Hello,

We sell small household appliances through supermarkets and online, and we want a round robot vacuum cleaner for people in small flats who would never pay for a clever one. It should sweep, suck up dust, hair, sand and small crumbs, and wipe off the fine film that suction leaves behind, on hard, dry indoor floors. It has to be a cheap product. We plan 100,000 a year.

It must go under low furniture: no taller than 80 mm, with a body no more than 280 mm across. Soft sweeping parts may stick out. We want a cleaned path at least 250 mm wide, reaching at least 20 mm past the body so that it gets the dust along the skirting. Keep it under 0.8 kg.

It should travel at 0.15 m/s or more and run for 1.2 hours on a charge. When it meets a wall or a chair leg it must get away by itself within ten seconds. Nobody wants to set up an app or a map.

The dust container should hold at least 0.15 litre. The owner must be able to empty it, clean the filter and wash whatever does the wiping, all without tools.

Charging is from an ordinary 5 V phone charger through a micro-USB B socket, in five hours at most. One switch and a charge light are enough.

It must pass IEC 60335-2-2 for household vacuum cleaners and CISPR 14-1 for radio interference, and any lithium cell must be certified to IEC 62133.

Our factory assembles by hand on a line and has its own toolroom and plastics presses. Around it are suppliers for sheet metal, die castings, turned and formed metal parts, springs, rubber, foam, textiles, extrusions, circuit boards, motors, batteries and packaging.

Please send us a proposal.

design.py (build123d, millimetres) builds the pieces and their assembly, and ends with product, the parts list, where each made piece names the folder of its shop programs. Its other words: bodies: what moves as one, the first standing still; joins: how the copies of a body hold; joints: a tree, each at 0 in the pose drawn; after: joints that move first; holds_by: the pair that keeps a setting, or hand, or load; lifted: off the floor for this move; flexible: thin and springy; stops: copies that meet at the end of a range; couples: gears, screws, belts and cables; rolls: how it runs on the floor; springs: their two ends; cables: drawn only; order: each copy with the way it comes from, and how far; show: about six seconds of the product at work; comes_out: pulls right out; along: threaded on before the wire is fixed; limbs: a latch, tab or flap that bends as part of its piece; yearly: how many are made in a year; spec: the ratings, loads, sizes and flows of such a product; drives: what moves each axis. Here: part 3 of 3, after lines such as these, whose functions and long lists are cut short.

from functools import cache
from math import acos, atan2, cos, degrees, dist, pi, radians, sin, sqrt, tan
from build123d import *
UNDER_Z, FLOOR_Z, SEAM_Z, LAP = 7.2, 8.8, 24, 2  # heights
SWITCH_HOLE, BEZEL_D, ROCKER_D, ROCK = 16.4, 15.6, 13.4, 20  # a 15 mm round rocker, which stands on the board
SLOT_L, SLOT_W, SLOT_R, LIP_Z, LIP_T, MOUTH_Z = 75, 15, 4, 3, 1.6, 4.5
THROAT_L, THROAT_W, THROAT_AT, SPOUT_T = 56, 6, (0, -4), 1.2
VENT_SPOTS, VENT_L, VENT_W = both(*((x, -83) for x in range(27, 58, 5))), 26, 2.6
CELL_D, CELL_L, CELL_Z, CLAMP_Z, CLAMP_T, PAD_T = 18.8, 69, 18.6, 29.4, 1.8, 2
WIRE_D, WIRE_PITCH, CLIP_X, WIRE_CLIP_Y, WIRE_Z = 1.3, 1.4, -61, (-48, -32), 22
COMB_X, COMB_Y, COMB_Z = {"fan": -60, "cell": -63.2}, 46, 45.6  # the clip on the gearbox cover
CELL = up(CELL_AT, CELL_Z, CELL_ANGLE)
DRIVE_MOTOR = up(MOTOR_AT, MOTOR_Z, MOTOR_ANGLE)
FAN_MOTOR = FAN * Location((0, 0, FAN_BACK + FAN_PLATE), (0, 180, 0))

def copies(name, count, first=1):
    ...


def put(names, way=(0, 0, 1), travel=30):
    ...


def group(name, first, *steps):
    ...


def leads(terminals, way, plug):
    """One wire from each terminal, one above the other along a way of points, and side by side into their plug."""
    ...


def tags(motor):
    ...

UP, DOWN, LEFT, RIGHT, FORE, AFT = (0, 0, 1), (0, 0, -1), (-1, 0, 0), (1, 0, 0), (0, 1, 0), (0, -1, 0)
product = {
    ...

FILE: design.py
    # Rails: 5 V, 0.6 A from the USB socket to the charger; 3.7 V, 1.2 A from the protected cell through the rocker, which cuts both motors and leaves charging connected, and a 1.5 A resettable fuse.
    # The board's controller ramps each motor up in turn by its own MOSFET (under 2 A in all), and stops both on a stall (under 3 A, for 0.5 s), at 3.2 V, or when the charger is plugged in.
    # It holds the drive motor's mean voltage at 3.2 V, so that the robot keeps its speed until the cut-off.
    # Cell and thermistor: three leads through the clip on the gearbox to the cell plug. Drive motor, 0.5 A: two short leads to the drive plug.
    # Fan motor, 0.8 A: two leads through three clips to the fan plug. All are 24 AWG on 3 A plugs; none goes to the shell.
    "cables": [
        *leads([(CELL * Pos(CELL_L / 2, y, 6)).position for y in (-2, 0, 2)],
               [(-62.6, 17.5, 28.5), (-63.2, 21, 36), (-63.2, 26, 43), *((COMB_X["cell"], COMB_Y + y, COMB_Z) for y in (-11, -4, 4, 11)), (-63, 70, 48), (-62.5, 82, 51.5), (-59, 90, 54)], "cell"),
        *leads(tags(DRIVE_MOTOR), [(32.6, 100, 20.5), (33.5, 102.3, 24), (36, 105, 28), (43, 108, 36), (48.5, 108.5, 43), (50, 107.5, 49.5), (46.5, 105, 54)], "drive"),
        *leads(tags(FAN_MOTOR), [(-26, -92.5, 33), (-30, -91.5, 32), (-50, -83, 27), (CLIP_X, -66, 23), *((CLIP_X, y + more, WIRE_Z) for y in WIRE_CLIP_Y for more in (-4, 4)), (CLIP_X, -12, 26), (-60, 5, 33),
                                 (-59.5, 18, 41), *((COMB_X["fan"], COMB_Y + y, COMB_Z) for y in (-13, -4, 4, 11)), (-59.5, 69, 49), (-56.5, 79, 53.5)], "fan"),
    ],
    "order": [
        {"put": ["Chassis-1"]},
        *(step for k in (1, 2) for step in (group(f"idler {k}", f"Idler wheel-{k}", put(f"Idler pin-{k}", RIGHT)), put(f"@idler {k}", DOWN))),
        group("gearbox", "Gearbox base-1", put(["Drive motor-1", "Drive motor rotor-1"], DOWN), put(copies("Motor screw", 2)), put("Motor pinion-1"),
              put([*copies("Gear pin", 4), "Cluster pin-1"])),
        put("@gearbox", UP, 50), put(copies("Gearbox foot screw", 4)),
        group("shaft", "Turret shaft-1", put("Turret pinion-1")),
        group("turret", "Turret body-1", put("@shaft", DOWN, 45), put("Thrust washer-1")),
        put("@turret", DOWN, 50), put("Turret gear-1"),  # pressed on while the turret is open, with an anvil under the shaft's head
        *(group(f"wheel {k}", f"Drive wheel-{k}", put(f"Tyre-{k}", way, 10)) for k, way in ((1, LEFT), (2, RIGHT))),
        group("axle", "Axle-1", put("Crown gear-1", RIGHT), put("@wheel 1", LEFT), put("@wheel 2", RIGHT)),
        put("@axle", DOWN), put("Turret cover-1", DOWN), put(copies("Turret screw", 2), DOWN),
        put(["Idler gear-2", "Idler gear-4"]), put(["Idler gear-1", "Idler gear-3"]), put(copies("Brush gear", 2), UP, 45), put("Cluster gear-1"),
        put("Gearbox cover-1"), put(copies("Gearbox screw", 5)),  # teeth, pins and the turret's spindle are greased
        group("impeller", "Impeller-1", put("Impeller disc-1", FORE)),
        group("fan", "Fan housing-1", put(["Fan motor-1", "Fan motor rotor-1"], AFT), put(copies("Motor screw", 2, 3), FORE), put("@impeller", FORE),
              put("Fan inlet plate-1", FORE), put(copies("Fan screw", 3), AFT), put("Fan gasket-1", FORE)),
        put("@fan", UP, 60), put(copies("Fan foot screw", 2), UP, 50),
        put("Cell-1", UP, 45), group("clamp", "Cell clamp-1", put("Cell pad-1", DOWN)), put("@clamp"), put(copies("Clamp screw", 2)),
        group("board", "Board-1", put("USB socket-1"), put(["Switch-1", "Switch rocker-1"]), put(["Cell header-1", *copies("Header", 2)])),
        put("@board"), put(copies("Board screw", 2)), put("Plug-1", LEFT, 10), put("Plug-2", RIGHT, 10), put("Cell plug-1", LEFT, 10),
        group("mop", "Mop plate-1", put(copies("Mop spring", 2)), put("Hook tape-1", DOWN)), put("@mop", DOWN), put(copies("Mop screw", 2), UP, 45),
        group("top", "Upper shell-1", put("Lamp lens-1"), put("Control panel-1")),
        put("@top", UP, 70), put(copies("Shell screw", 6), DOWN, 60), put("Front band-1", FORE, 90),
        group("filter", "Filter frame-1", put("Filter pleats-1", FORE)), group("cover", "Dust box cover-1", put("Cover gasket-1", DOWN)),
        group("dust box", "Dust box-1", put("Inlet flap-1", UP, 40), put("@filter", UP, 55), put("@cover")),
        put("@dust box", UP, 70), put("Lid-1"),
        *(step for k in (1, 2) for step in (
            {"group": f"brush {k}", "steps": [{"put": copies("Bristle tuft", 3, 3 * k - 2)}, put(f"Brush hub-{k}")]}, put(f"@brush {k}", DOWN))),
        put(copies("Brush screw", 2), DOWN), put("Scraper-1", DOWN), put("Mop-1", DOWN),
    ],
    "show": [
        {"move": {"rocker": ROCK}, "seconds": 0.5},
        {"move": {"drive axle": 900, "impeller": 7200, "flap": 30}, "seconds": 2.2, "steady": True},
        {"move": {"turret": 360, "impeller": 12600}, "seconds": 1.6, "steady": True},
        {"move": {"drive axle": 1620, "impeller": 18000}, "seconds": 1.7, "steady": True},
    ],
    "spec": {
        "grams": 630,
        "volts": 3.7, "watts": 4.5, "run_hours": 1.2, "rpm": 11000,
        "flows": [{"of": "air", "in": [*THROAT_AT, LIP_Z + 1], "out": [*VENT_SPOTS[4], UNDER_Z + 0.5], "open": {"flap": 30}}],
    },
}
